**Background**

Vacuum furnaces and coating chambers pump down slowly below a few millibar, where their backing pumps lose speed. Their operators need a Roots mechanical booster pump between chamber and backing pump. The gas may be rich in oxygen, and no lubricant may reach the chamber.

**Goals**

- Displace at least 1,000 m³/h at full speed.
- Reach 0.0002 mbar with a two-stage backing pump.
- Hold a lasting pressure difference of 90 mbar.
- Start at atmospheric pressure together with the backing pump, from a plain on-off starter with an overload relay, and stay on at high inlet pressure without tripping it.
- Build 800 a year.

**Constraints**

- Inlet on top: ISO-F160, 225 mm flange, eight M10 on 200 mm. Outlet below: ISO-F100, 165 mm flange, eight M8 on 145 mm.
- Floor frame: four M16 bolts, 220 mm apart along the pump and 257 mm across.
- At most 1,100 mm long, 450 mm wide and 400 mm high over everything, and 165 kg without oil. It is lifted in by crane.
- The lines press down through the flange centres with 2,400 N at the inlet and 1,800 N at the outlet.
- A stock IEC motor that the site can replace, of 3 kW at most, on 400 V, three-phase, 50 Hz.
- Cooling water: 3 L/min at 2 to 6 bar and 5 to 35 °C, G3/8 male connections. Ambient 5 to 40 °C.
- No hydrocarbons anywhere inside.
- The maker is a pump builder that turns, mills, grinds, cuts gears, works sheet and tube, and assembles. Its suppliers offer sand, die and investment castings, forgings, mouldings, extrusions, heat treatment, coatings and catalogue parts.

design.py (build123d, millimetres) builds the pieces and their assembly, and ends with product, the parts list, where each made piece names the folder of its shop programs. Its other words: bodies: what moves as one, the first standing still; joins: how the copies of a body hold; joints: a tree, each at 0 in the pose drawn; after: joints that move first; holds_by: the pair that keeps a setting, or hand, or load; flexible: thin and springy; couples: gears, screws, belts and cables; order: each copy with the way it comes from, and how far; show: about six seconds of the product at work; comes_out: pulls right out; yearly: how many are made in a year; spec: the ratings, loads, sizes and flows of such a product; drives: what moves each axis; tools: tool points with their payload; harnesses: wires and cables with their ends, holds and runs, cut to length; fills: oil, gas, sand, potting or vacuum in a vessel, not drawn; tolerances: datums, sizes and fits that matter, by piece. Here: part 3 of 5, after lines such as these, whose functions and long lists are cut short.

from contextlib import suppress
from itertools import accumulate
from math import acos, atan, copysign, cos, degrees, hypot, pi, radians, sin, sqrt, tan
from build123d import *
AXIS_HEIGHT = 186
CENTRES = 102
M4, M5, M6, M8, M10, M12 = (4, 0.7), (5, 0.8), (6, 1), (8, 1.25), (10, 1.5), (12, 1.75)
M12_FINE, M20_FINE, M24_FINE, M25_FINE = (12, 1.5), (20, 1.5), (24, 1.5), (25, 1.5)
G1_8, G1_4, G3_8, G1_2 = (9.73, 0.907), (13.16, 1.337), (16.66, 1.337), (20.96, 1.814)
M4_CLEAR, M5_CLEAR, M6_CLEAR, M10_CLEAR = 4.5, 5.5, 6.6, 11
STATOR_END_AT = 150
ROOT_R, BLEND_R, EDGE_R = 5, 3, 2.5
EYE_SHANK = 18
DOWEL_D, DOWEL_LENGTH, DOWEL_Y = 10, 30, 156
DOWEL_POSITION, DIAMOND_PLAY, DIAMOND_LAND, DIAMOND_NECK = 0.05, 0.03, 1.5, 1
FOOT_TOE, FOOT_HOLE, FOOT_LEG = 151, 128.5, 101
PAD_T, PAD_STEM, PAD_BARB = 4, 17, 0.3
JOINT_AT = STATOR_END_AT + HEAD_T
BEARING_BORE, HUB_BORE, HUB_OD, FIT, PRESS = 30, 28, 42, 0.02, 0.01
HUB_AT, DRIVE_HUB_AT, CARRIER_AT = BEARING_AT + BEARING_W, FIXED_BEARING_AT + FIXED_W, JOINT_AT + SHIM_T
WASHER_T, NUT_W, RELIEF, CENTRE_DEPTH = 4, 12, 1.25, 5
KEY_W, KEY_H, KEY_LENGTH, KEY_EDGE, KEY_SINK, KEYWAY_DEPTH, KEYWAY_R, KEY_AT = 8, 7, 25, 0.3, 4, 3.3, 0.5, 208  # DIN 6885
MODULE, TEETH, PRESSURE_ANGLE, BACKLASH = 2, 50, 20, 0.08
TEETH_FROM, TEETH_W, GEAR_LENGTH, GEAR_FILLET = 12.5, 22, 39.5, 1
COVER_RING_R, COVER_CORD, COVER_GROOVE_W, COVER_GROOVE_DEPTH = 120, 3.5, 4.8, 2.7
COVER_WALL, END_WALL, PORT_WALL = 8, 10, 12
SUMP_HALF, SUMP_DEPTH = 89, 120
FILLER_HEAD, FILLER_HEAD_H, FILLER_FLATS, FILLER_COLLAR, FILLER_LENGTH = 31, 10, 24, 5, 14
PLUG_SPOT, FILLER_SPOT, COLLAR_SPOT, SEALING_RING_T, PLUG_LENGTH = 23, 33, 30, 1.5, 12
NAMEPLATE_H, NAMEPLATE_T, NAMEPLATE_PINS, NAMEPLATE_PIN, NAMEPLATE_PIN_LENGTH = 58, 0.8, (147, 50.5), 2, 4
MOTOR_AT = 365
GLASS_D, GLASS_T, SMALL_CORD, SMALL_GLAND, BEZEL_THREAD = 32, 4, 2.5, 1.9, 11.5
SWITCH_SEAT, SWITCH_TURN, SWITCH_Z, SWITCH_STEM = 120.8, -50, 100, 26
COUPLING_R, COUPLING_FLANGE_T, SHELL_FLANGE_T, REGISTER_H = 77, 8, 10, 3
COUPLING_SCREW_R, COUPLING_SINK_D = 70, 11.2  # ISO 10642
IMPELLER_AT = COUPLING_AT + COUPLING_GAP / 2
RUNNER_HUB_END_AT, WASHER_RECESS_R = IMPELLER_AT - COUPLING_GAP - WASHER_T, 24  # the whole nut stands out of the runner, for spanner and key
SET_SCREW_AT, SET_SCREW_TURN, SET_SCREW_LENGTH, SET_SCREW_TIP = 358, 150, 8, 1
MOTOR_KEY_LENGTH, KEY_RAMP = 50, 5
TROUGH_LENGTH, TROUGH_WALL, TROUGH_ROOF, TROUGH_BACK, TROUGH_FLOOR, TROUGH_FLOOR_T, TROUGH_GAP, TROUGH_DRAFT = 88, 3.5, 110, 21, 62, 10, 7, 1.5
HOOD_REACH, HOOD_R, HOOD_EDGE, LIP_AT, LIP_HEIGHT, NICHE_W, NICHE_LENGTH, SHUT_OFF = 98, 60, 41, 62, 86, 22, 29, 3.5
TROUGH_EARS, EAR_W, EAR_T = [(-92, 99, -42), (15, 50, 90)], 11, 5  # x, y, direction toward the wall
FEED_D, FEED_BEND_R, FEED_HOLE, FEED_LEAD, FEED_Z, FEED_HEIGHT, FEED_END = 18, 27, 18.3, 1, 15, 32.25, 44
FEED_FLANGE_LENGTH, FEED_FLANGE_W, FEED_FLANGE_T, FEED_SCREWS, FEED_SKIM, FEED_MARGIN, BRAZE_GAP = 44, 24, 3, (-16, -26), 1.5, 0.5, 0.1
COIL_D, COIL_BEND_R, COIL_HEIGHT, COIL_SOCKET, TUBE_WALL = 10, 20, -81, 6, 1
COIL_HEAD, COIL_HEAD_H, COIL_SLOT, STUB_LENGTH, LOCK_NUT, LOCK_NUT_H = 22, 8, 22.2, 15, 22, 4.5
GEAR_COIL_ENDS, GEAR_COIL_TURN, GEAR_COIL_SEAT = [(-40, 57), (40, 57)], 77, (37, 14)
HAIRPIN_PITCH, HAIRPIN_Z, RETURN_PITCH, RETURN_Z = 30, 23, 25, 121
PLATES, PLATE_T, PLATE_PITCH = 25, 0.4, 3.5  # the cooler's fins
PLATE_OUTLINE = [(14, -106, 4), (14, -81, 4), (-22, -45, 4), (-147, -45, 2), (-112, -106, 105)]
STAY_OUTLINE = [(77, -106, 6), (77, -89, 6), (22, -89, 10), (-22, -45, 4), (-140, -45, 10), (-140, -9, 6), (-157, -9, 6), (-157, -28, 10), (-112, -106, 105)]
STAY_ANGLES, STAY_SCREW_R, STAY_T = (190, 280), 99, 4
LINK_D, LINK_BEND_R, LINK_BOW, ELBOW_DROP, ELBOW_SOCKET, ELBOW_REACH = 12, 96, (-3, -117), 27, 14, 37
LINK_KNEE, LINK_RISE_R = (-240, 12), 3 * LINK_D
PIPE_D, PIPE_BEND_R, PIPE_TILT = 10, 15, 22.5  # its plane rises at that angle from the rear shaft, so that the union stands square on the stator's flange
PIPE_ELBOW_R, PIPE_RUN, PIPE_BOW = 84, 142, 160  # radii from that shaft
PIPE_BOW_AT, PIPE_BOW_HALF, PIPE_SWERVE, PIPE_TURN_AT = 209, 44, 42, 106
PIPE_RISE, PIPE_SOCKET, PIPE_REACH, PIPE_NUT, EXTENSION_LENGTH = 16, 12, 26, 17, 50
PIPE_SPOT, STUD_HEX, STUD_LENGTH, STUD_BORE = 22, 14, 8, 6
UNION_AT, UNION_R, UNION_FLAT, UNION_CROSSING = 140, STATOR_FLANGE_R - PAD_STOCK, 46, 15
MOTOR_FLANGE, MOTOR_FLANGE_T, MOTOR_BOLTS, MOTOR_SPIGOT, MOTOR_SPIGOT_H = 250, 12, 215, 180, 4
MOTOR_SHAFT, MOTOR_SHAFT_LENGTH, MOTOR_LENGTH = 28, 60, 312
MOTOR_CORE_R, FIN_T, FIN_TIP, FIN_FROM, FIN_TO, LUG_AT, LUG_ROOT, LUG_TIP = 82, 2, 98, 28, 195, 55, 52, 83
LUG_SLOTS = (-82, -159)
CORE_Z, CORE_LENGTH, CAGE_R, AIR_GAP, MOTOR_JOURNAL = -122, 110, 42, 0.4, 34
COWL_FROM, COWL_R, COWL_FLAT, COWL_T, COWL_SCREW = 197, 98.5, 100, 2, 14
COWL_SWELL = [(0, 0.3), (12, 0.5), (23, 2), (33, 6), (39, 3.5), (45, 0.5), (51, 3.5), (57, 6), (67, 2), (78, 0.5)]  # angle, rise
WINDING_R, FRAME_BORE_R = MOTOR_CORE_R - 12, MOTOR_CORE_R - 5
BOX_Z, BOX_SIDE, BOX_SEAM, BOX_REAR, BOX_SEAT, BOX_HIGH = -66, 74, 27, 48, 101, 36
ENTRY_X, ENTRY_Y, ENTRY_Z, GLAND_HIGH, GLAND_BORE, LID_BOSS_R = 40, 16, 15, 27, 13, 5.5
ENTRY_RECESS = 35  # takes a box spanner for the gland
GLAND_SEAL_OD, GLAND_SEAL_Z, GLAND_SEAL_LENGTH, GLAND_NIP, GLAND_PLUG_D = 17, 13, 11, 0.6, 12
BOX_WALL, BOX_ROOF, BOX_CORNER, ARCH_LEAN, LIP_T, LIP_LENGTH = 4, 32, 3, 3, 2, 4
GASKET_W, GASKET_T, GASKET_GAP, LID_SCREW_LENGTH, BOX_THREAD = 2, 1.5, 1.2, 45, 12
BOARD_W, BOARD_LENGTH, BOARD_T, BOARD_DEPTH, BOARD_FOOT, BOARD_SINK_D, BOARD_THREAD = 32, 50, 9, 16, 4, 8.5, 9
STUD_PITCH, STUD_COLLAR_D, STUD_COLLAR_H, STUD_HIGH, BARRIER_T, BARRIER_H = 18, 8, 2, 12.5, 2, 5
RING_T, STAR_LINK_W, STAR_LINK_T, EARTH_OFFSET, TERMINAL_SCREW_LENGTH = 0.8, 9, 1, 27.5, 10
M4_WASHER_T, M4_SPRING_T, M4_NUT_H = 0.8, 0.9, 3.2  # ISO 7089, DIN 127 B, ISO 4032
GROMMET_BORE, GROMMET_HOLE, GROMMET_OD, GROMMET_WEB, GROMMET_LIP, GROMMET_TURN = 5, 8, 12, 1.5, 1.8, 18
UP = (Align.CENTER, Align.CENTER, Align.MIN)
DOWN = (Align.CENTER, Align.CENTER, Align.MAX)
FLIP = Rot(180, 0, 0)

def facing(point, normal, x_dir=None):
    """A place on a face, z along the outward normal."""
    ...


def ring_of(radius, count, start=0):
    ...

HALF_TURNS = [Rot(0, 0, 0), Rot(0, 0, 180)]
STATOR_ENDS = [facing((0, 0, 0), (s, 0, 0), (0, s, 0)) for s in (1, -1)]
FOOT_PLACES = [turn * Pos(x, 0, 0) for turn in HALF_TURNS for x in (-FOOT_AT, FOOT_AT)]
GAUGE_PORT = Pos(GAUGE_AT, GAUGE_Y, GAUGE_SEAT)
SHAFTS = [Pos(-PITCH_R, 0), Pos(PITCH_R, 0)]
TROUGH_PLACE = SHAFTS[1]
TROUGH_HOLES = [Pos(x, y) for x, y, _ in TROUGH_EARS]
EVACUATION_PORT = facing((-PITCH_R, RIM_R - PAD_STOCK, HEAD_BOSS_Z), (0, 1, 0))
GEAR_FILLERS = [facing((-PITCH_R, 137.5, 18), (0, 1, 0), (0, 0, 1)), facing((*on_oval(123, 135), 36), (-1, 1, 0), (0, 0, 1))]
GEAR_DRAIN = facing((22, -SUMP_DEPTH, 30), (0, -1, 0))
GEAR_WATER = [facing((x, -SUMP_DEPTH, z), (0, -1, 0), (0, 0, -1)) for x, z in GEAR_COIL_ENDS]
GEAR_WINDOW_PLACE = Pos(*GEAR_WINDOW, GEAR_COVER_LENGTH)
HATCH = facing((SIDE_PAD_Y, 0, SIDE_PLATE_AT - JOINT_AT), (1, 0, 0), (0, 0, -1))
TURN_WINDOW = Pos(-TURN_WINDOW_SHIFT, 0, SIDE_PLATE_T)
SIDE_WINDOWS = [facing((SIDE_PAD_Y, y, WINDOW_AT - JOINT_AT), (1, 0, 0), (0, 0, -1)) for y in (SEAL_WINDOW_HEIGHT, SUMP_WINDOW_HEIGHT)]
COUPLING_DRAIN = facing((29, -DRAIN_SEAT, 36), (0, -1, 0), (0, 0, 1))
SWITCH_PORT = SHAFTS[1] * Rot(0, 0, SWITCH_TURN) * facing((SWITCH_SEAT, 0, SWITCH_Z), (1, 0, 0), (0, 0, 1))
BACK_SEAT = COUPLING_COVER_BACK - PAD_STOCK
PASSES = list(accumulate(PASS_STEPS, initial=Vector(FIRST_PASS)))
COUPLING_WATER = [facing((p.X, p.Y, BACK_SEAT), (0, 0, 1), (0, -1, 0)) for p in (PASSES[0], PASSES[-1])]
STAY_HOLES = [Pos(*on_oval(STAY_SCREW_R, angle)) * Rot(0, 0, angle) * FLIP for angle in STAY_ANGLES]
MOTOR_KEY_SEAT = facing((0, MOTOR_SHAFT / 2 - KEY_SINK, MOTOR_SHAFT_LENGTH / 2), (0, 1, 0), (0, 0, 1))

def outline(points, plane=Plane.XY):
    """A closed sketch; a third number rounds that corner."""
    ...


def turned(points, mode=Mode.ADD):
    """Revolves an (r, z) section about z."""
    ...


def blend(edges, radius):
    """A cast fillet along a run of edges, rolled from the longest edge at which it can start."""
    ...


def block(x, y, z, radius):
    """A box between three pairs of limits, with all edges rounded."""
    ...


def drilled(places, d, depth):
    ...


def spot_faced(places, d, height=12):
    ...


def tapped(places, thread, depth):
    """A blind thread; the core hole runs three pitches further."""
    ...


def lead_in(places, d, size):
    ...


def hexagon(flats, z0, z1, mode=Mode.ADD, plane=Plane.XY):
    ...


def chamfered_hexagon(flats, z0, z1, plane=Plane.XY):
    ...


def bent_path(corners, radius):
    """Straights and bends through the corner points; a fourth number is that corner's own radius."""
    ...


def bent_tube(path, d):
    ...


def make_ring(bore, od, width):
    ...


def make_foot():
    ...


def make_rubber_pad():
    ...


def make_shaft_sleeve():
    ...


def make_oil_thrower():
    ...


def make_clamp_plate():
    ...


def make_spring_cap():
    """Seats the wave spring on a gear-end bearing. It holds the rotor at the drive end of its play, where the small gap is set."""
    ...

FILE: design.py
# The trough: the coupling's axis is z, the headplate's face z = 0, and the rim rises on the side of -x
FEED_SEAT = facing((0, TROUGH_FLOOR + FEED_SKIM, FEED_Z), (0, -1, 0), (1, 0, 0))
FEED_HOLES = [Pos(x, 0) for x in FEED_SCREWS]


def drafted(points, length, radius, stock):
    """A prism that narrows from the trough's mouth, with so much stock there, and with its far edges rounded."""
    with BuildPart() as prism:
        extrude(outline(points, Plane.XY.offset(-stock)), amount=length + stock, dir=(0, 0, 1))
        draft(prism.faces().sort_by(Axis.Z)[1:-1], Plane.XY, TROUGH_DRAFT)
        fillet(prism.edges().group_by(Axis.Z)[-1], radius)
    return prism.part


def wheel_room(wall):
    """(r, z) of the room in which the coupling turns, with a wall round it."""
    r, near, far = COUPLING_R + TROUGH_GAP + wall, NICHE_LENGTH + TROUGH_WALL - wall, TROUGH_LENGTH + 1
    return [(0, near), (r, near, BLEND_R + wall), (r + (far - near) * tan(radians(SHUT_OFF)), far), (0, far)]


def trough_outside(stock=0):
    niche = NICHE_W + TROUGH_WALL - LIP_AT
    plan = [(TROUGH_BACK, TROUGH_FLOOR, 7), (TROUGH_BACK, TROUGH_ROOF, 12), (-HOOD_REACH, TROUGH_ROOF, HOOD_R), (-HOOD_REACH, HOOD_EDGE, 5),
            (niche, HOOD_EDGE, 5), (niche, TROUGH_FLOOR, BLEND_R)]
    with BuildPart() as body:
        add(drafted(plan, TROUGH_LENGTH, BLEND_R, stock))
        split(bisect_by=Plane((0, HOOD_EDGE + 0.2, 0), z_dir=(0, 1, -tan(radians(SHUT_OFF)))))  # the die's halves shut on this slope
        turned(wheel_room(0), Mode.SUBTRACT)
        with BuildSketch(Plane.XY.offset(-stock)) as ears:
            with Locations(*[Pos(x, y) * Rot(0, 0, angle) * Pos(EAR_W, 0) for x, y, angle in TROUGH_EARS]):
                SlotCenterToCenter(2 * EAR_W, EAR_W)
        extrude(ears.sketch, amount=EAR_T + stock, taper=TROUGH_DRAFT)
    return body.part

def trough_rooms(stock=0):
    """The way up under the hood and over the lip into the basin, and the niche for the filter."""
    hood, roof, back, lip = TROUGH_WALL - HOOD_REACH, TROUGH_ROOF - TROUGH_WALL, TROUGH_BACK - TROUGH_WALL, -LIP_AT - TROUGH_WALL
    floor, below, niche = TROUGH_FLOOR + TROUGH_FLOOR_T, HOOD_EDGE - 10, NICHE_W - LIP_AT
    way = [(back, floor, 4), (back, roof, 9), (hood, roof, HOOD_R - TROUGH_WALL), (hood, below, 4), (lip, below, 4), (lip, LIP_HEIGHT, 1.5), (-LIP_AT, LIP_HEIGHT, 1.5), (-LIP_AT, floor, 4)]
    with BuildPart() as rooms:
        add(drafted(way, TROUGH_LENGTH - TROUGH_WALL, 2, stock))
        with BuildPart(mode=Mode.SUBTRACT):  # the basin's floor arches over the rim
            turned(wheel_room(TROUGH_WALL))
            split(bisect_by=Plane.YZ.offset(lip + 1))
        blend(rooms.new_edges, 1.5)
    return [rooms.part, drafted([(niche, below, 4), (niche, TROUGH_FLOOR, 6), (-LIP_AT, TROUGH_FLOOR, 6), (-LIP_AT, below, 4)], NICHE_LENGTH, 2, stock)]


def feed_flange_outline(margin=0.0):
    with BuildSketch() as plan:
        with Locations(((FEED_FLANGE_W - FEED_FLANGE_LENGTH) / 2, 0)):
            SlotOverall(FEED_FLANGE_LENGTH + 2 * margin, FEED_FLANGE_W + 2 * margin)
    return plan.sketch


def make_oil_trough():
    """The hood stands in the spray off the rim's rising side, and turns it over the lip into a basin that the headplate closes.
    A tube leads from the basin to the shell's eye. The niche, open only below, keeps the spray off the equalising filter."""
    with BuildPart() as trough:
        add(trough_outside())
        add(trough_rooms(), mode=Mode.SUBTRACT)
        extrude(FEED_SEAT * feed_flange_outline(FEED_MARGIN), amount=FEED_SKIM + 1, mode=Mode.SUBTRACT)
        drilled([FEED_SEAT], FEED_HOLE, TROUGH_FLOOR_T)
        lead_in([FEED_SEAT], FEED_HOLE, FEED_LEAD)
        drilled([FEED_SEAT * p for p in FEED_HOLES], M5[0], TROUGH_FLOOR_T)
        drilled([p * FLIP for p in TROUGH_HOLES], M5_CLEAR, EAR_T)
    return trough.part


def feed_path():
    return bent_path([(0, TROUGH_FLOOR + TROUGH_FLOOR_T, FEED_Z), (0, FEED_HEIGHT, FEED_Z), (0, FEED_HEIGHT, FEED_END)], FEED_BEND_R)


def make_feed_tube():
    return bent_tube(feed_path(), FEED_D)


def make_feed_flange():
    """Brazed to the feed tube in a jig and screwed under the trough, it holds the outlet midway between the runner's hub and the shell's eye."""
    with BuildPart() as flange:
        extrude(feed_flange_outline(), amount=FEED_FLANGE_T)
        drilled([FLIP], FEED_D + 2 * BRAZE_GAP, FEED_FLANGE_T)
        drilled([p * FLIP for p in FEED_HOLES], M5_CLEAR, FEED_FLANGE_T)
    return flange.part


# Water and equalising pipes


def gear_coil_path():
    """Up from one coil end, once round under the gears, and down to the other."""
    x, z = GEAR_COIL_ENDS[1]
    leg = [(x, COIL_SOCKET - SUMP_DEPTH, z), (x, COIL_HEIGHT, z), (GEAR_COIL_TURN, COIL_HEIGHT, z)]
    first, last = bent_path([(-x, y, z) for x, y, z in leg], COIL_BEND_R), bent_path(leg[::-1], COIL_BEND_R)
    across = Edge.make_line(*[(side * GEAR_COIL_TURN, COIL_HEIGHT, z - 2 * COIL_BEND_R) for side in (-1, 1)])
    out, back = [Edge.make_tangent_arc(a @ 1, a % 1, b @ 0) for a, b in ((first, across), (across, last))]
    return Wire([*first.edges(), out, across, back, *last.edges()])


def u_path(pitch, z, first, second):
    """Two legs along z that end at these levels, joined by a half turn at z."""
    with BuildLine(mode=Mode.PRIVATE) as path:
        leg = Line((0, 0, first), (0, 0, z))
        TangentArc(leg @ 1, (pitch, 0, z), tangent=leg % 1)
        Line((pitch, 0, z), (pitch, 0, second))
    return Wire(path.edges())


def hairpin_path(end=RETURN_Z):
    return u_path(HAIRPIN_PITCH, HAIRPIN_Z, end, RETURN_Z)


def coupling_coil_path():
    return hairpin_path(BACK_SEAT - COIL_SOCKET)


LINK_START = Vector(JOINT_AT + GEAR_COIL_ENDS[0][1], GEAR_COIL_ENDS[0][0])
LINK_WAY = (Vector(LINK_BOW) - LINK_START).normalized()


def link_path():
    """From under the gear cover, in a bow round the outlet flange, and up behind the coupling cover."""
    port = COUPLING_WATER[0].position
    riser = (-JOINT_AT - BACK_SEAT - ELBOW_DROP, -port.X)
    return bent_path([tuple(LINK_START + LINK_WAY * ELBOW_SOCKET), (*LINK_BOW, 0), (*LINK_KNEE, 0), (*riser, 0, LINK_RISE_R),
                      (*riser, SUMP_DEPTH + ELBOW_DROP + port.Y - ELBOW_SOCKET)], LINK_BEND_R)


def equalising_path():
    """From behind the coupling cover, in a bow round the drive headplate, to the stator's far flange."""
    start, near, far = -JOINT_AT - BACK_SEAT - EXTENSION_LENGTH - PIPE_RISE, -PIPE_BOW_AT - PIPE_BOW_HALF, PIPE_BOW_HALF - PIPE_BOW_AT
    plan = [(start, PIPE_ELBOW_R + PIPE_SOCKET), (start, PIPE_RUN), (near - PIPE_SWERVE, PIPE_RUN), (near, PIPE_BOW), (far, PIPE_BOW), (far + PIPE_SWERVE, PIPE_RUN),
            (PIPE_TURN_AT - PIPE_SWERVE, PIPE_RUN), (PIPE_TURN_AT, PIPE_BOW), (UNION_AT, PIPE_BOW), (UNION_AT, UNION_R + PIPE_SOCKET)]
    return bent_path([(x, y, 0) for x, y in plan], PIPE_BEND_R)


def make_gear_coil():
    return bent_tube(gear_coil_path(), COIL_D)


def make_coupling_coil():
    """The cooler's first and last hairpin, with a long leg to a coil end."""
    return bent_tube(coupling_coil_path(), COIL_D)


def make_coil_hairpin():
    return bent_tube(hairpin_path(), COIL_D)


def make_return_bend():
    with BuildPart() as bend:
        add(bent_tube(u_path(RETURN_PITCH, TUBE_WALL, 0, 0), COIL_D))
        with BuildPart(mode=Mode.PRIVATE) as socket:
            r, neck = COIL_END_SOCKET / 2, (COIL_D - TUBE_WALL) / 2
            turned([(neck, 0), (r, 0), (r, -COIL_SOCKET), (r + TUBE_WALL, -COIL_SOCKET), (r + TUBE_WALL, 0), (r, 0.8), (neck, 0.8)])
        with Locations((0, 0), (RETURN_PITCH, 0)):
            add(socket.part)
    return bend.part


def make_coil_fins():
    """Collared plates on ten passes of tube, 0.3 m2 of them under the running oil level. They stand edge on to the stream that the coupling's rim drives
    to the rear, and its spray drains down between them. At a stall the motor's 3 kW hold the sump 45 to 60 K over the water."""
    with BuildPart() as pack:
        with BuildSketch(*[Plane.XY.offset(k * PLATE_PITCH) for k in range(PLATES)]):
            add(outline(PLATE_OUTLINE))
        extrude(amount=PLATE_T)
        length = (PLATES - 1) * PLATE_PITCH + PLATE_T
        with Locations(*PASSES):
            Cylinder(COIL_END_SOCKET / 2 + PLATE_T, length, align=UP)
            Cylinder(COIL_END_SOCKET / 2, length, align=UP, mode=Mode.SUBTRACT)
    return pack.part


def make_coil_stay():
    """The cooler's end plate, brazed to every pass; its two ears are screwed to the cover."""
    with BuildPart() as stay:
        extrude(outline(STAY_OUTLINE), amount=STAY_T, dir=(0, 0, 1))
        drilled([Pos(p) * FLIP for p in PASSES], COIL_D + 2 * BRAZE_GAP, STAY_T)
        drilled(STAY_HOLES, M6_CLEAR, STAY_T)
    return stay.part


def make_link_tube():
    return bent_tube(link_path(), LINK_D)


def make_equalising_pipe():
    return bent_tube(equalising_path(), PIPE_D)


COIL_END_TOP, COIL_END_SOCKET = -PORT_WALL - COIL_HEAD_H, COIL_D + BRAZE_GAP


def coil_end_section():
    r = G3_8[0] / 2
    return [(0, -PORT_WALL), (r, -PORT_WALL), (r, STUB_LENGTH - 1), (r - 1, STUB_LENGTH), (0, STUB_LENGTH)]


def make_coil_end():
    """Its square head takes the torque of the fittings; its stem is plain through wall and O-ring, and ends in a G3/8 male thread."""
    with BuildPart() as end:
        with Locations((0, 0, COIL_END_TOP)):
            Box(COIL_HEAD, COIL_HEAD, COIL_HEAD_H, align=UP)
        turned(coil_end_section())
        drilled([Pos(0, 0, STUB_LENGTH)], COIL_D - 2 * TUBE_WALL, STUB_LENGTH + COIL_SOCKET)
        drilled([Pos(0, 0, -COIL_SOCKET)], COIL_END_SOCKET, -COIL_END_TOP - COIL_SOCKET)
    return end.part


def elbow_body(start, corner, reach, d, bore):
    """A forged elbow: along z from start to the corner, then along x."""
    for size, mode in ((d, Mode.ADD), (bore, Mode.SUBTRACT)):
        with BuildPart(mode=Mode.PRIVATE) as bend:
            turned([(0, start), (size / 2, start), (size / 2, corner + size / 2, size / 2 - 1), (0, corner + size / 2)])
            with Locations(facing((0, 0, corner), (1, 0, 0))):
                Cylinder(size / 2 - 0.2, reach, align=UP)
        add(bend.part, mode=mode)


def make_water_elbow():
    arm = Plane((0, 0, ELBOW_DROP), x_dir=(0, 0, 1), z_dir=(1, 0, 0))
    with BuildPart() as elbow:
        chamfered_hexagon(20, LOCK_NUT_H + 1, STUB_LENGTH + 2)
        chamfered_hexagon(22, 21, ELBOW_REACH, arm)
        elbow_body(STUB_LENGTH, ELBOW_DROP, ELBOW_REACH, 16, 9)
        drilled([Pos(0, 0, STUB_LENGTH)], G3_8[0], STUB_LENGTH)
        drilled([arm.offset(ELBOW_REACH).location], LINK_D, ELBOW_REACH - ELBOW_SOCKET)
    return elbow.part


def stud_end(height):
    """The R1/8 end and the hexagon of a pipe fitting."""
    turned([(0, 0), *shank(G1_8[0], STUD_LENGTH)])
    chamfered_hexagon(STUD_HEX, 0, height)


def make_pipe_elbow():
    arm = Plane((0, 0, PIPE_RISE), x_dir=(0, 1, 0), z_dir=(1, 0, 0))
    with BuildPart() as elbow:
        stud_end(5)
        chamfered_hexagon(PIPE_NUT, PIPE_SOCKET + 1, PIPE_REACH, arm)
        elbow_body(0, PIPE_RISE, PIPE_REACH, STUD_HEX - 1, STUD_BORE)
        drilled([Pos(0, 0, 0)], STUD_BORE, STUD_LENGTH)
        drilled([arm.offset(PIPE_REACH).location], PIPE_D, PIPE_REACH - PIPE_SOCKET)
    return elbow.part


def make_pipe_extension():
    with BuildPart() as extension:
        turned([(0, 0), *shank(G1_4[0], PLUG_LENGTH)])
        chamfered_hexagon(PIPE_NUT, 0, EXTENSION_LENGTH)
        drilled([Pos(0, 0, EXTENSION_LENGTH)], G1_8[0], 10)
        drilled([Pos(0, 0, EXTENSION_LENGTH)], STUD_BORE, EXTENSION_LENGTH + PLUG_LENGTH)
    return extension.part


def make_pipe_union():
    with BuildPart() as union:
        stud_end(9)
        Cylinder((STUD_HEX - 1) / 2, PIPE_REACH, align=UP)
        chamfered_hexagon(PIPE_NUT, PIPE_SOCKET + 1, PIPE_REACH)
        drilled([Pos(0, 0, PIPE_REACH)], STUD_BORE, PIPE_REACH + STUD_LENGTH)
        drilled([Pos(0, 0, PIPE_REACH)], PIPE_D, PIPE_REACH - PIPE_SOCKET)
    return union.part


# Motor: the flange's face on z = 0, the shaft toward +z, the terminal box toward +y

RATING_PLATE = facing((FIN_TIP + 1, -9.5, -121), (1, 0, 0), (0, 0, 1))
RATING_RIVETS = [turn * Pos(30, 0) for turn in HALF_TURNS]
BOX_JOINT = facing((0, BOX_SEAT, BOX_Z), (0, 1, 0), (1, 0, 0))
# The leads leave the frame over the winding head, in front of the terminal block and behind it
LEAD_PORTS = [Rot(0, 0, side * GROMMET_TURN) * facing((0, FRAME_BORE_R + GROMMET_LIP + GROMMET_WEB, BOX_Z + STUD_PITCH / 2), (0, 1, 0), (0, 0, 1)) for side in (1, -1)]

# Places in the terminal box: the lid's seat is z = 0, x runs to the rear and y toward the cowl
BOX_ROOM = BOX_SIDE / 2 - BOX_WALL
BOX_ENTRIES = [facing((ENTRY_X, side * ENTRY_Y, ENTRY_Z), (1, 0, 0), (0, -1, 0)) for side in (1, -1)]
LID_HOLES = [turn * Pos(0, BOX_ROOM) for turn in HALF_TURNS]
LID_SCREWS = [Pos(0, 0, BOX_HIGH - 1) * p for p in LID_HOLES]
EARTH_SEAT, BOARD_SEAT = Pos(-EARTH_OFFSET, -EARTH_OFFSET), Pos(0, 0, -BOARD_DEPTH)
BOARD_HOLES = [turn * Pos(0, STUD_PITCH / 2) for turn in HALF_TURNS]
LINE_ROW, STAR_ROW = STUD_ROWS = ("U1", "V1", "W1"), ("W2", "U2", "V2")  # IEC 60034-8: front and rear row, from the cowl
# Each stud's collar on the block; x is the way that its lugs point
STUDS = {name: facing((side * STUD_PITCH / 2, (1 - k) * STUD_PITCH, BOARD_T + STUD_COLLAR_H), (0, 0, 1), (side, 0, 0))
         for side, row in zip((-1, 1), STUD_ROWS) for k, name in enumerate(row)}


def motor_lug():
    """A rib for a bolt-on foot, thickened round two slots."""
    with BuildPart() as lug:
        extrude(outline([(LUG_ROOT, -FIN_FROM), (68, -FIN_FROM, 3), (LUG_TIP, -52, 5), (LUG_TIP, 3 - FIN_TO, 3), (LUG_ROOT, 3 - FIN_TO)], Plane.XZ), amount=FIN_T * 0.75, both=True)
        with BuildPart() as seats:
            with BuildSketch(Plane.YZ.offset(LUG_TIP + 0.5)):
                with Locations(*[(0, z) for z in LUG_SLOTS]):
                    RectangleRounded(6.5, 30, 2.5)
            extrude(amount=LUG_ROOT - LUG_TIP - 2)
            fillet(seats.edges().group_by(Axis.X)[-1], 1.2)
        with BuildSketch(Plane.XZ):
            with Locations(*[(LUG_TIP, z) for z in LUG_SLOTS]):
                SlotOverall(36, 10)
        extrude(amount=2 * FIN_T, both=True, mode=Mode.SUBTRACT)
    return lug.part


def motor_fins():
    """Level fins at the sides, upright ones above and below, and foot lugs at the corners. Those beside a cowl screw end early."""
    sheets, lug = [], motor_lug()
    with BuildPart() as fins:
        for turn, pitch, count in ((0, 9.5, 5), (90, 11.5, 4), (180, 9.5, 5), (270, 11.5, 4)):
            for k in range(-count, count + 1):
                root, tip = sqrt(MOTOR_CORE_R**2 - (k * pitch) ** 2) - 3, min(FIN_TIP, sqrt(COWL_FLAT**2 - (k * pitch) ** 2))
                plane = Plane(Rot(0, 0, turn) * Plane.XZ.offset(k * pitch - FIN_T / 2).location)
                start, end = BOX_Z - BOX_SIDE / 2 - 6 if turn == 90 else -FIN_FROM, 10 - FIN_TO if abs(k) == 1 else -FIN_TO
                sheets.append(outline([(root, start), (tip, start - 20), (tip, end + 3), (root, end)][::-1], plane).face())
        extrude(sheets, amount=FIN_T)
        add([Rot(0, 0, 90 * k) * Pos(0, side) * lug for k in range(4) for side in (-LUG_AT, LUG_AT)])
    return fins.part


def motor_room():
    """(r, z) of the air gap, and of the rooms round the winding heads and bearing bosses."""
    bore, core = CAGE_R + AIR_GAP, CORE_LENGTH / 2
    half = [(bore, core), (bore + 4, core), (bore + 4, core + 32, 9), (WINDING_R, core + 32, 9), (WINDING_R, core), (FRAME_BORE_R, core),
            (FRAME_BORE_R, core + 50, 5), (36, core + 50, 3), (36, core + 34, 2), (MOTOR_JOURNAL / 2 + 0.1, core + 34), (MOTOR_JOURNAL / 2 + 0.1, -CORE_Z), (0, -CORE_Z)]
    return [(r, CORE_Z + side * z, *corner) for side in (1, -1) for r, z, *corner in half[::side]]


def terminal_well():
    """The room under the lid's seat, down to the frame's back, round a pad for the terminal block and bosses for the lid and earth screws."""
    with BuildPart() as well:
        with BuildSketch() as plan:
            Rectangle(2 * BOX_ROOM, 2 * BOX_ROOM)
            with Locations(*LID_HOLES):
                Circle(LID_BOSS_R, mode=Mode.SUBTRACT)
            with Locations((-BOX_ROOM, -BOX_ROOM)):
                RectangleRounded(4 * LID_BOSS_R, 4 * LID_BOSS_R, LID_BOSS_R, mode=Mode.SUBTRACT)
            fillet(plan.vertices().sort_by_distance((0, 0, 0))[-3:], BOX_CORNER)
        extrude(amount=WINDING_R - BOX_SEAT)
        with Locations(BOARD_SEAT):
            Box(BOARD_W, 2 * BOX_ROOM, BOARD_DEPTH, align=DOWN, mode=Mode.SUBTRACT)
        with Locations(facing((0, 0, -BOX_SEAT), (0, 1, 0))):
            Cylinder(MOTOR_CORE_R, BOX_SIDE, mode=Mode.SUBTRACT)
    return BOX_JOINT * well.part


def make_motor_housing():
    with BuildPart() as housing:
        spigot = MOTOR_SPIGOT / 2
        turned([(0, -3), (spigot - 10, -3), (spigot - 10, MOTOR_SPIGOT_H), (spigot, MOTOR_SPIGOT_H, 0.5), (spigot, 0), (MOTOR_FLANGE / 2, 0, 1),
                (MOTOR_FLANGE / 2, -MOTOR_FLANGE_T, 2), (MOTOR_CORE_R, -MOTOR_FLANGE_T, 6), (MOTOR_CORE_R, -235, 10), (0, -235)])
        with Locations(*[Pos(0, 0, -COWL_FROM - COWL_SCREW) * p for p in ring_of(COWL_FLAT - COWL_T - 10, 4)]):  # lugs for the cowl
            Box(20, 14, 20)
        with BuildSketch(Plane.XZ.offset(-BOX_SEAT)):
            with Locations((0, BOX_Z)):
                RectangleRounded(BOX_SIDE + 6, BOX_SIDE + 6, 5)
        extrude(amount=32)
        # the earth screw's boss is faced with the lid's seat, and both stay bare
        tapped([BOX_JOINT * p for p in LID_HOLES], M5, BOX_THREAD)
        tapped([BOX_JOINT * EARTH_SEAT], M4, BOX_THREAD)
        drilled([BOX_JOINT * BOARD_SEAT * p for p in BOARD_HOLES], M4[0], BOARD_THREAD)
        # a web for each grommet, between two recesses
        drilled(LEAD_PORTS, GROMMET_HOLE, GROMMET_WEB)
        spot_faced(LEAD_PORTS + [p * Pos(0, 0, -GROMMET_WEB) * FLIP for p in LEAD_PORTS], GROMMET_OD + 2, 2 * GROMMET_LIP)
        drilled(ring_of(MOTOR_BOLTS / 2, 4, 45), 14.5, MOTOR_FLANGE_T)
        add(motor_fins())
        bosses = [turn * RATING_PLATE * rivet for turn in HALF_TURNS for rivet in RATING_RIVETS]
        bosses += [facing((x, FIN_TIP - 2, -166), (0, 1, 0)) for x in (-34.5, 34.5)]
        with Locations(*bosses):
            Cylinder(3.5, 24, align=DOWN)
        drilled(bosses, 2.5, 6)
        add(terminal_well(), mode=Mode.SUBTRACT)
        turned(motor_room(), Mode.SUBTRACT)
    return housing.part


def box_arch(inset, x0, x1):
    """The room under the lid between two stations, less an inset. Its flanks lean, so that the lid's screws press the gasket onto them too."""
    half = [(BOX_ROOM - inset, 0), (BOX_ROOM - ARCH_LEAN - inset, BOX_ROOF - inset, 2 * BOX_CORNER - inset)]
    with BuildPart() as arch:
        extrude(outline(half + [(-y, *rest) for y, *rest in half[::-1]], Plane.YZ.offset(x0)), amount=x1 - x0, dir=(1, 0, 0))
    return arch.part


def lid_plan(margin):
    """The lid's opening seen from above, with a margin round it; it is open toward the hood."""
    with BuildSketch() as plan:
        RectangleRounded(2 * (BOX_ROOM + margin), 2 * (BOX_ROOM + margin), BOX_CORNER)
        with Locations((BOX_SEAM, 0)):
            Rectangle(BOX_SIDE, BOX_SIDE, align=(Align.MIN, Align.CENTER), mode=Mode.SUBTRACT)
    return plan.sketch


def make_motor_terminal_box():
    """The hood with two M20 entries, of which one is plugged. It stays on the motor with gland and cable when the lid comes off,
    and its lip reaches under the lid. It is cast in one with the frame."""
    half, top = BOX_SIDE / 2 - 2, BOX_HIGH + 1.5
    with BuildPart() as hood:
        extrude(outline([(BOX_SEAM, 0), (BOX_REAR, 0), (BOX_REAR, top, 16), (BOX_SEAM, top)], Plane.XZ), amount=half, both=True)
        fillet([e for e in hood.edges() if e.center().Z > 1 and e.center().X > BOX_SEAM + 1 and abs(e.center().Y) > 1], 3)
        add(box_arch(GASKET_GAP, BOX_SEAM - LIP_LENGTH, BOX_SEAM))
        add(box_arch(GASKET_GAP + LIP_T, BOX_SEAM - LIP_LENGTH, BOX_ROOM), mode=Mode.SUBTRACT)
        with BuildSketch(Plane.YZ.offset(ENTRY_X)):
            with Locations((0, ENTRY_Z)):
                SlotCenterToCenter(2 * ENTRY_Y, ENTRY_RECESS)
        extrude(amount=BOX_REAR - ENTRY_X, mode=Mode.SUBTRACT)
        hexagon(20, 0, 4, plane=Plane(BOX_ENTRIES[1]))
        drilled(BOX_ENTRIES[:1], M20_FINE[0], ENTRY_X - BOX_ROOM)
    return hood.part


def make_motor_terminal_lid():
    """Its bare rim lands on the frame outside the gasket, which stops the squeeze and earths the lid."""
    half = BOX_SIDE / 2
    with BuildPart() as lid:
        with BuildSketch(Plane.XZ):
            with BuildLine():
                Polyline((-half, BOX_HIGH), (-half, 0), (BOX_SEAM, 0), (BOX_SEAM, BOX_HIGH + 2.5))
                ThreePointArc((BOX_SEAM, BOX_HIGH + 2.5), (0, BOX_HIGH + 3), (-half, BOX_HIGH))
            make_face()
        extrude(amount=half, both=True)
        fillet([e for e in lid.edges() if e.center().Z > 1 and e.center().X < BOX_SEAM - 1], 4)
        add(block((1 - half, BOX_SEAM - 1), (half - 3, half + 8), (0, 8), 1.5))  # ledge toward the cowl
        with BuildSketch(Plane((-9, 0, BOX_HIGH + 1), x_dir=(1, 0, 0.055), z_dir=(-0.055, 0, 1))):  # raised field for the warning
            RegularPolygon(21, 3)
        extrude(amount=2)
        with BuildPart(mode=Mode.SUBTRACT):
            add(box_arch(0, -BOX_ROOM, BOX_SEAM))
            extrude(lid_plan(0), amount=BOX_ROOF, mode=Mode.INTERSECT)
        with Locations(*LID_HOLES):
            Cylinder(LID_BOSS_R, BOX_HIGH - 1, align=UP)
            Cylinder(LID_BOSS_R, GASKET_GAP, align=UP, mode=Mode.SUBTRACT)
        extrude(lid_plan(GASKET_W), amount=GASKET_GAP, mode=Mode.SUBTRACT)  # rebate for the gasket
        spot_faced(LID_SCREWS, 12)
        drilled(LID_SCREWS, M5_CLEAR, BOX_HIGH)
    return lid.part


def make_motor_lid_gasket():
    """One closed loop: along the seat, round both screws and over the hood's lip."""
    with BuildPart() as gasket:
        with BuildSketch():
            add(lid_plan(GASKET_W))
            add(lid_plan(0), mode=Mode.SUBTRACT)
            with Locations(*LID_HOLES):
                Circle(LID_BOSS_R - 1)
                Circle(M5_CLEAR / 2, mode=Mode.SUBTRACT)
        extrude(amount=GASKET_T)
        with BuildPart():
            add(box_arch(GASKET_GAP - GASKET_T, BOX_SEAM - LIP_LENGTH, BOX_SEAM))
            add(box_arch(GASKET_GAP, BOX_SEAM - LIP_LENGTH, BOX_SEAM), mode=Mode.SUBTRACT)
    return gasket.part


def make_motor_rating_plate():
    """Riveted to the bosses at the rear."""
    with BuildPart() as plate:
        with BuildSketch():
            RectangleRounded(70, 32, 3)
        extrude(amount=0.6)
        with Locations(*RATING_RIVETS):
            Cylinder(2.5, 1.8, align=UP)
        fillet(plate.edges().group_by(Axis.Z)[-1], 1)
    return plate.part


def make_cable_gland():
    with BuildPart() as gland:
        turned([(0, GLAND_HIGH), (11, GLAND_HIGH, 4), (11, 12), (10, 12), *shank(M20_FINE[0], 9)])
        chamfered_hexagon(25, 0, 6)
        chamfered_hexagon(25, 11, 20)
        drilled([Pos(0, 0, GLAND_HIGH)], GLAND_BORE, GLAND_HIGH + 9)
        spot_faced([Pos(0, 0, GLAND_SEAL_Z)], GLAND_SEAL_OD, GLAND_SEAL_LENGTH)
    return gland.part


def make_gland_seal():
    """The dome nut closes it on the cable's sheath, as seal and strain relief."""
    return make_ring(GLAND_PLUG_D - 2 * GLAND_NIP, GLAND_SEAL_OD, GLAND_SEAL_LENGTH)


def make_gland_plug():
    """The gland grips it in place of a cable, and so keeps the box shut until the pump is installed."""
    with BuildPart() as plug:
        turned([(0, 1), (8, 1, 0.5), (8, 0), *shank(GLAND_PLUG_D, 20)])
    return plug.part


def make_motor_terminal_block():
    """Six collared M4 brass studs in a moulded block, with barriers between the phases and its two screws sunk."""
    with BuildPart() as board:
        with BuildSketch():
            RectangleRounded(BOARD_W, BOARD_LENGTH, BOX_CORNER)
        extrude(amount=BOARD_T)
        with Locations(*BOARD_HOLES):
            Box(BOARD_W, BARRIER_T, BOARD_T + BARRIER_H, align=UP)
        with Locations(*STUDS.values()):
            Cylinder(STUD_COLLAR_D / 2, STUD_COLLAR_H, align=DOWN)
            Cylinder(M4[0] / 2, STUD_HIGH, align=UP)
        seats = [Pos(0, 0, BOARD_FOOT) * p for p in BOARD_HOLES]
        drilled(seats, M4_CLEAR, BOARD_FOOT)
        spot_faced(seats, BOARD_SINK_D)
    return board.part


def make_star_link():
    """Joins W2, U2 and V2 for 400 V."""
    with BuildPart() as link:
        with BuildSketch():
            SlotCenterToCenter(2 * STUD_PITCH, STAR_LINK_W, rotation=90)
            with GridLocations(0, STUD_PITCH, 1, len(STAR_ROW)):
                Circle(M4_CLEAR / 2, mode=Mode.SUBTRACT)
        extrude(amount=STAR_LINK_T)
    return link.part


def make_lead_grommet():
    """It grips three winding leads, and shuts the box off from the inside of the motor."""
    bore, neck, rim, low = GROMMET_BORE / 2, GROMMET_HOLE / 2, GROMMET_OD / 2, -GROMMET_WEB - GROMMET_LIP
    with BuildPart() as grommet:
        turned([(bore, low, 0.4), (rim, low, 0.7), (rim, -GROMMET_WEB), (neck, -GROMMET_WEB), (neck, 0), (rim, 0), (rim, GROMMET_LIP, 0.7), (bore, GROMMET_LIP, 0.4)])
    return grommet.part


def pan_head():
    with BuildPart() as head:
        turned([(0, 0), (5, 0), (5, 3.5, 2.5), (0, 3.5)])
        hexagon(3, 1.5, 3.5, Mode.SUBTRACT)
    return head.part


def cowl_form(wall):
    """Round at the fan; toward the fins it steps out over each foot lug, and has a pad under each screw."""
    r, back, waist = COWL_R - wall, wall - MOTOR_LENGTH, -COWL_FROM - 54
    with BuildPart() as form:
        for z, swell in ((-COWL_FROM, 1), (waist + 5, 0.85), (waist, 0.1)):
            with BuildSketch(Plane.XY.offset(z)):
                with BuildLine():
                    Spline(*[Vector(r + swell * rise, 0).rotate(Axis.Z, 90 * k + angle) for k in range(4) for angle, rise in COWL_SWELL], periodic=True)
                make_face()
        loft(ruled=True)
        turned([(0, waist), (r - 0.2, waist), (r - 1.5, back + 18, 12), (r - 16.5, back, 8), (0, back)])
        for turn in (0, 90):
            add(block((wall - COWL_FLAT, COWL_FLAT - wall), (wall - 15, 15 - wall), (wall - COWL_FROM - 27, 0), 3 - wall), rotation=(0, 0, turn))
        split(bisect_by=Plane.XY.offset(-COWL_FROM), keep=Keep.BOTTOM)
    return form.part


def make_motor_cowl():
    with BuildPart() as cowl:
        add(cowl_form(0))
        add(cowl_form(COWL_T), mode=Mode.SUBTRACT)
        with Locations(*[Rot(0, 0, 90 * k) * facing((COWL_FLAT, 0, -COWL_FROM - COWL_SCREW), (1, 0, 0), (0, 0, 1)) for k in range(4)]):
            Box(COWL_SCREW, M5_CLEAR, 2 * COWL_T, align=(Align.MIN, Align.CENTER, Align.MAX), mode=Mode.SUBTRACT)  # open slots: the cowl slides in under its screws
            add(pan_head())
        with BuildSketch(Plane.XY.offset(-MOTOR_LENGTH)):  # air grille
            with Locations(*[(x, y) for x in range(-66, 67, 11) for y in range(-66, 67, 11) if 15**2 < x * x + y * y < 70**2]):
                Rectangle(8, 8)
        extrude(amount=COWL_T, mode=Mode.SUBTRACT)
    return cowl.part


def make_motor_shaft():
    r = MOTOR_SHAFT / 2
    with BuildPart() as shaft:
        turned([(0, MOTOR_SHAFT_LENGTH), (r - 1, MOTOR_SHAFT_LENGTH), (r, MOTOR_SHAFT_LENGTH - 1), (r, 0), (MOTOR_JOURNAL / 2, 0), (MOTOR_JOURNAL / 2, -250),
                (70, -250), (70, -253), (22, -258), (22, -290), (0, -290)])
        with Locations((0, 0, CORE_Z)):  # core and end rings of the cage
            Cylinder(CAGE_R, CORE_LENGTH)
            add(Pos(0, 0, -CORE_LENGTH / 2 - 12) * make_ring(56, 2 * CAGE_R - 4, CORE_LENGTH + 24))
        with BuildSketch(MOTOR_KEY_SEAT):
            SlotOverall(MOTOR_KEY_LENGTH, KEY_W)
        extrude(amount=KEY_H, mode=Mode.SUBTRACT)
        with Locations(*[Pos(0, 0, -270) * p for p in ring_of(50, 7)]):  # fan
            Box(60, 3, 38)
    return shaft.part


# Standard parts


def shank(d, length):
    return [(d / 2, 0), (d / 2, 0.6 - length), (d / 2 - 0.6, -length), (0, -length)]


def make_cap_screw(d, length):
    head, socket = {5: (8.5, 4), 6: (10, 5), 8: (13, 6)}[d]
    with BuildPart() as screw:
        turned([(0, d), (head / 2 - 0.1 * d, d), (head / 2, 0.9 * d), (head / 2, 0), *shank(d, length)])
        hexagon(socket, 0.45 * d, d, Mode.SUBTRACT)
    return screw.part


def make_hex_bolt(d, length, flats, head):
    with BuildPart() as bolt:
        hexagon(flats, 0, head)
        turned([(flats / 2, head), (flats, head), (flats, head - 0.3 * flats)], Mode.SUBTRACT)
        turned([(0, 0), *shank(d, length)])
    return bolt.part


def make_lid_screw():
    with BuildPart() as screw:
        add(pan_head())
        turned([(0, 0), *shank(M5[0], LID_SCREW_LENGTH)])
    return screw.part


def make_terminal_screw():
    """ISO 7045 M4."""
    with BuildPart() as screw:
        turned([(0, 3.1), (4, 3.1, 1.6), (4, 0), *shank(M4[0], TERMINAL_SCREW_LENGTH)])
        with Locations(*[Pos(0, 0, 3.1) * Rot(0, 0, turn) for turn in (0, 90)]):
            Box(4.4, 1, 2, align=DOWN, mode=Mode.SUBTRACT)
    return screw.part


def make_terminal_nut():
    with BuildPart() as nut:
        chamfered_hexagon(7, 0, M4_NUT_H)
        drilled([FLIP], M4[0], M4_NUT_H)
    return nut.part


def make_spring_washer():
    """Pressed flat; it stands twice as high when free."""
    with BuildPart() as washer:
        add(make_ring(4.1, 7.6, M4_SPRING_T))
        Box(M4[0], 0.3, M4_SPRING_T, align=(Align.MIN, Align.CENTER, Align.MIN), mode=Mode.SUBTRACT)
    return washer.part

def make_shell_screw():
    r, head = M5[0] / 2, COUPLING_SINK_D / 2
    with BuildPart() as screw:
        turned([(0, 0), (head, 0), (r, r - head), *shank(M5[0], 16)[1:]])
        hexagon(3, -1.9, 0, Mode.SUBTRACT)
    return screw.part


def make_bezel_screw():
    with BuildPart() as screw:
        turned([(0, 0), (5, 0), (2.5, -2.5), *shank(5, 16)[1:]])
        Box(12, 1.2, 1.2, align=DOWN, mode=Mode.SUBTRACT)
    return screw.part


def make_gauge_plug():
    with BuildPart() as plug:
        turned([(0, 4.5), (8.5, 4.5, 1.5), (8.5, 0), *shank(G1_4[0], 10)])
        with Locations((0, 0, 2)):
            Box(20, 2.5, 3, align=UP, mode=Mode.SUBTRACT)
    return plug.part


def make_temperature_switch():
    """Its stem stands in the coupling's sump; the reset button faces the pump's front."""
    with BuildPart() as switch:
        turned([(0, 40), (6, 40), (6, 30), (9.4, 30, 1), (9.4, 0), *shank(G1_4[0], 10)[:3], (4, -10), (4, -SWITCH_STEM), (0, -SWITCH_STEM)])
        chamfered_hexagon(19, 0, 8)
        with Locations(facing((0, -7, 20), (0, -1, 0))):
            Cylinder(3.5, 5, align=UP)
    return switch.part


def make_collar_plug():
    """DIN 910 G1/2."""
    with BuildPart() as plug:
        add(make_hex_bolt(G1_2[0], FILLER_LENGTH, 19, 12))
        Cylinder(13, 4, align=UP)
    return plug.part


def make_passage_plug():
    with BuildPart() as plug:
        turned([(0, 0), *shank(M12_FINE[0], 10)])
        hexagon(6, -5, 0, Mode.SUBTRACT)
    return plug.part


def make_set_screw():
    """ISO 4027. Its cone bears the 160 N with which the air pushes the hub in."""
    r, tip = M5[0] / 2, SET_SCREW_TIP / 2
    with BuildPart() as screw:
        turned([(0, 0), (r, 0), (r, r - tip - SET_SCREW_LENGTH), (tip, -SET_SCREW_LENGTH), (0, -SET_SCREW_LENGTH)])
        hexagon(2.5, -3, 0, Mode.SUBTRACT)
    return screw.part


def make_grooved_pin():
    with BuildPart() as pin:
        turned([(0, 1.2), (1.75, 1.2, 1.1), (1.75, 0), *shank(NAMEPLATE_PIN + 0.05, NAMEPLATE_PIN_LENGTH)])
    return pin.part


def make_dowel(d, length):
    with BuildPart() as dowel:
        Cylinder(d / 2, length, align=UP)
        chamfer(dowel.edges().filter_by(GeomType.CIRCLE), d / 10)
    return dowel.part


def make_diamond_dowel(d, length, shank):
    """The second pin of a pair. Past a neck its free end is ground under size, and bears only on two lands along y, across the line
    to the first pin. The holes' distances may so differ by play x d / (2 x land) either way: 0.10 at a headplate, 0.08 at the coupling cover."""
    r, waist = (d - DIAMOND_PLAY) / 2, 0.4 * d
    with BuildPart() as dowel:
        turned([(0, shank + DIAMOND_NECK), (r, shank + DIAMOND_NECK), (r, length - d / 5), (waist, length), (0, length)])
        extrude(outline([(s * x, s * y) for s in (1, -1) for x, y in ((waist, 0), (DIAMOND_LAND / 2, r), (-DIAMOND_LAND / 2, r))]), amount=length, mode=Mode.INTERSECT)
        Cylinder(0.3 * d, shank + DIAMOND_NECK, align=UP)
        add(make_dowel(d + PRESS, shank))  # m6
    return dowel.part


def make_spring_pin():
    with BuildPart() as pin:
        Cylinder(2.5, 20, align=DOWN)
        chamfer(pin.edges().filter_by(GeomType.CIRCLE), 1, 0.5)
        Cylinder(1.5, 20, align=DOWN, mode=Mode.SUBTRACT)
        with Locations((0, -2.5)):
            Box(0.6, 5, 20, align=DOWN, mode=Mode.SUBTRACT)
    return pin.part


def make_key(length=KEY_LENGTH):
    with BuildPart() as key:
        with BuildSketch():
            SlotOverall(length, KEY_W)
        extrude(amount=KEY_H)
        chamfer(key.edges().group_by(Axis.Z)[-1], KEY_EDGE)
    return key.part


def make_shaft_nut():
    with BuildPart() as nut:
        turned([(M25_FINE[0] / 2, 0), (16.5, 0), (19, 2.5), (19, NUT_W), (M25_FINE[0] / 2, NUT_W)])
        with PolarLocations(19, 3, 60):
            Box(4, 5, NUT_W, align=UP, mode=Mode.SUBTRACT)
        drilled([Rot(0, 0, 120 * k) * facing((19, 0, 7), (1, 0, 0)) for k in range(3)], 6, 1)
    return nut.part


def make_lock_nut():
    with BuildPart() as nut:
        hexagon(LOCK_NUT, 0, LOCK_NUT_H)
        drilled([Pos(0, 0, LOCK_NUT_H)], G3_8[0], LOCK_NUT_H)
    return nut.part


def make_eye_bolt():
    """Pulled at a slant, the pair lifts a quarter of its rating: 200 kg."""
    with BuildPart() as bolt:
        turned([(0, 8), (4, 8), (13, 3, 1.5), (13, 0), *shank(M12[0], EYE_SHANK)])
        with Locations(Location((0, 0, 16), (90, 0, 0))):
            Torus(11.5, 4, rotation=(0, 0, -90))
    return bolt.part


def make_outer_ring(bore, od, width):
    r, lip = bore / 2 + 0.05, od / 2 - (od - bore) / 5
    with BuildPart() as ring:
        turned([(r, 0.3), (lip, 0.3), (lip, 0), (od / 2, 0), (od / 2, width), (lip, width), (lip, width - 0.3), (r, width - 0.3)])
    return ring.part


def make_lip_seal(d, od, w):
    """The open side faces the oil at +z."""
    r, h = d / 2, (od - d) / 2
    case = [(0.93, 0), (1, 0.1), (1, 0.9), (0.93, 1), (0.76, 1), (0.72, 0.95), (0.72, 0.28)]
    lip = [(0.3, 0.28), (0.25, 0.42), (0.3, 0.56), (0.3, 0.76), (0.36, 0.8), (0.36, 0.88), (0.3, 0.95), (0.23, 0.95), (0, 0.72), (0.205, 0.28), (0.22, 0)]
    with BuildPart() as seal:
        turned([(r + a * h, b * w) for a, b in case] + [(r + a * w, b * w) for a, b in lip])
    return seal.part


def make_o_ring(bore, cord):
    with BuildPart() as ring:
        Torus((bore + cord) / 2, cord / 2)
    return ring.part


def make_cover_o_ring():
    with BuildPart() as ring:
        with BuildSketch(mode=Mode.PRIVATE) as groove:
            SlotCenterToCenter(CENTRES, 2 * COVER_RING_R)
        with BuildSketch(Plane.YZ):
            with Locations((COVER_RING_R, 0)):
                Circle(COVER_CORD / 2)
        sweep(path=groove.sketch.wire())
    return ring.part


def make_sight_glass():
    with BuildPart() as glass:
        Cylinder(GLASS_D / 2, GLASS_T, align=DOWN)
    return glass.part


def make_vent_cap():
    with BuildPart() as cap:
        turned([(0, 30), (21, 30, 1), (21.5, 9), (19, 9), (19, 7.5), (21, 7.5), (21, 0), *shank(G1_2[0], 12)])
        with Locations(*[Pos(0, 0, 8) * p for p in ring_of(34.3, 10)]):  # finger flutes
            Cylinder(14, 22, align=UP, mode=Mode.SUBTRACT)
        drilled([Pos(0, 0, 11)], 10, 23)
        drilled([facing((-22, 0, 8.25), (-1, 0, 0))], 1.2, 22)  # vent
    return cap.part


def make_filter():
    with BuildPart() as body:
        turned([(0, 26), (6, 26, 2), (7.5, 5), (7.5, 0), *shank(G1_4[0], 9)])
        hexagon(17, 0, 5)
        drilled([Pos(0, 0, 22)], 8, 31)
    return body.part


# Places in the pump. In both end frames z runs outward from the inlet's axis and y is up.
CENTRE = Pos(0, 0, AXIS_HEIGHT)
ENDS = [CENTRE * end for end in STATOR_ENDS]
GEAR_HEAD, DRIVE_HEAD = HEADS = [end * Pos(0, 0, STATOR_END_AT) for end in ENDS]
GEAR_COVER, COUPLING_COVER = COVERS = [end * Pos(0, 0, JOINT_AT) for end in ENDS]
# shaft ends: driving and driven at the gears, then driven and driving at the coupling
SHAFT_ENDS = [end * shaft for end in ENDS for shaft in SHAFTS]
DRIVING, DRIVEN, COUPLING = SHAFT_ENDS[0], SHAFT_ENDS[1], SHAFT_ENDS[3]
HUB_ENDS = [end * Pos(0, 0, z) for end, z in zip(SHAFT_ENDS, (HUB_AT + GEAR_LENGTH, HUB_AT + GEAR_LENGTH, DRIVE_HUB_AT, RUNNER_HUB_END_AT))]
DRIVEN_GEAR = DRIVEN * Pos(0, 0, HUB_AT) * Rot(0, 0, 180 / TEETH)
MOTOR = DRIVING * Pos(0, 0, -MOTOR_AT)
WINDOWS = [*[COUPLING_COVER * p for p in SIDE_WINDOWS], GEAR_COVER * GEAR_WINDOW_PLACE, COUPLING_COVER * HATCH * TURN_WINDOW]
FILLERS = [GEAR_COVER * GEAR_FILLERS[0] * Rot(0, 0, 20), GEAR_COVER * GEAR_FILLERS[1] * Rot(0, 0, -10)]
PLUGS = [GEAR_HEAD * EVACUATION_PORT, GEAR_COVER * GEAR_DRAIN, COUPLING_COVER * COUPLING_DRAIN, CENTRE * GAUGE_PORT, COUPLING_COVER * SWITCH_PORT]
WATER_PORTS = [GEAR_COVER * p for p in GEAR_WATER] + [COUPLING_COVER * p for p in COUPLING_WATER]
WATER_ELBOWS = [facing(WATER_PORTS[0].position, (0, 0, -1), LINK_WAY), WATER_PORTS[2]]
KEY_TURN = SET_SCREW_TURN - 90  # the motor's key stands under the slot that leads to the set screw
IMPELLER, MOTOR_ROTOR = COUPLING * Pos(0, 0, IMPELLER_AT) * Rot(0, 0, KEY_TURN), MOTOR * Rot(0, 0, -KEY_TURN)
TROUGH = COUPLING_COVER * TROUGH_PLACE
SOLES = [p * Pos(0, FOOT_HOLE, PAD_T) for p in FOOT_PLACES]


def lift(z):
    return Pos(0, 0, z)


# Each stud has two tiers. The lower nut clamps the winding's lug for good; the upper one takes the star link or, on site, a lug of the supply cable.
TERMINAL_BOX = MOTOR * BOX_JOINT
TERMINALS = {name: TERMINAL_BOX * BOARD_SEAT * p for name, p in STUDS.items()}
UPPER_TIER = RING_T + M4_WASHER_T + M4_NUT_H
LOWER_WASHERS = [p * lift(RING_T) for p in TERMINALS.values()]
UPPER_WASHERS = [p * lift(UPPER_TIER + (STAR_LINK_T if name in STAR_ROW else 0)) for name, p in TERMINALS.items()]
EARTH = TERMINAL_BOX * EARTH_SEAT


if __name__ == "__main__":
    foot, rubber_pad, spring_pin, eye_bolt = make_foot(), make_rubber_pad(), make_spring_pin(), make_eye_bolt()
    foot_bolt, blank_bolt, motor_bolt = make_hex_bolt(10, 25, 16, 6.4), make_hex_bolt(10, 16, 16, 6.4), make_hex_bolt(12, 35, 18, 7.5)
    foot_washer, motor_washer = make_ring(10.5, 20, 2), make_ring(13, 24, 2.5)
    m8x35, m8x25, m6x20, m6x16, m5x16, m5x12 = (make_cap_screw(*size) for size in ((8, 35), (8, 25), (6, 20), (6, 16), (5, 16), (5, 12)))
    head_dowel, diamond_dowel, taper_plug = make_dowel(DOWEL_D, DOWEL_LENGTH), make_diamond_dowel(DOWEL_D, DOWEL_LENGTH, DOWEL_LENGTH / 2), make_passage_plug()
    sleeve, thrower, clamp_plate, spring_cap = make_shaft_sleeve(), make_oil_thrower(), make_clamp_plate(), make_spring_cap()
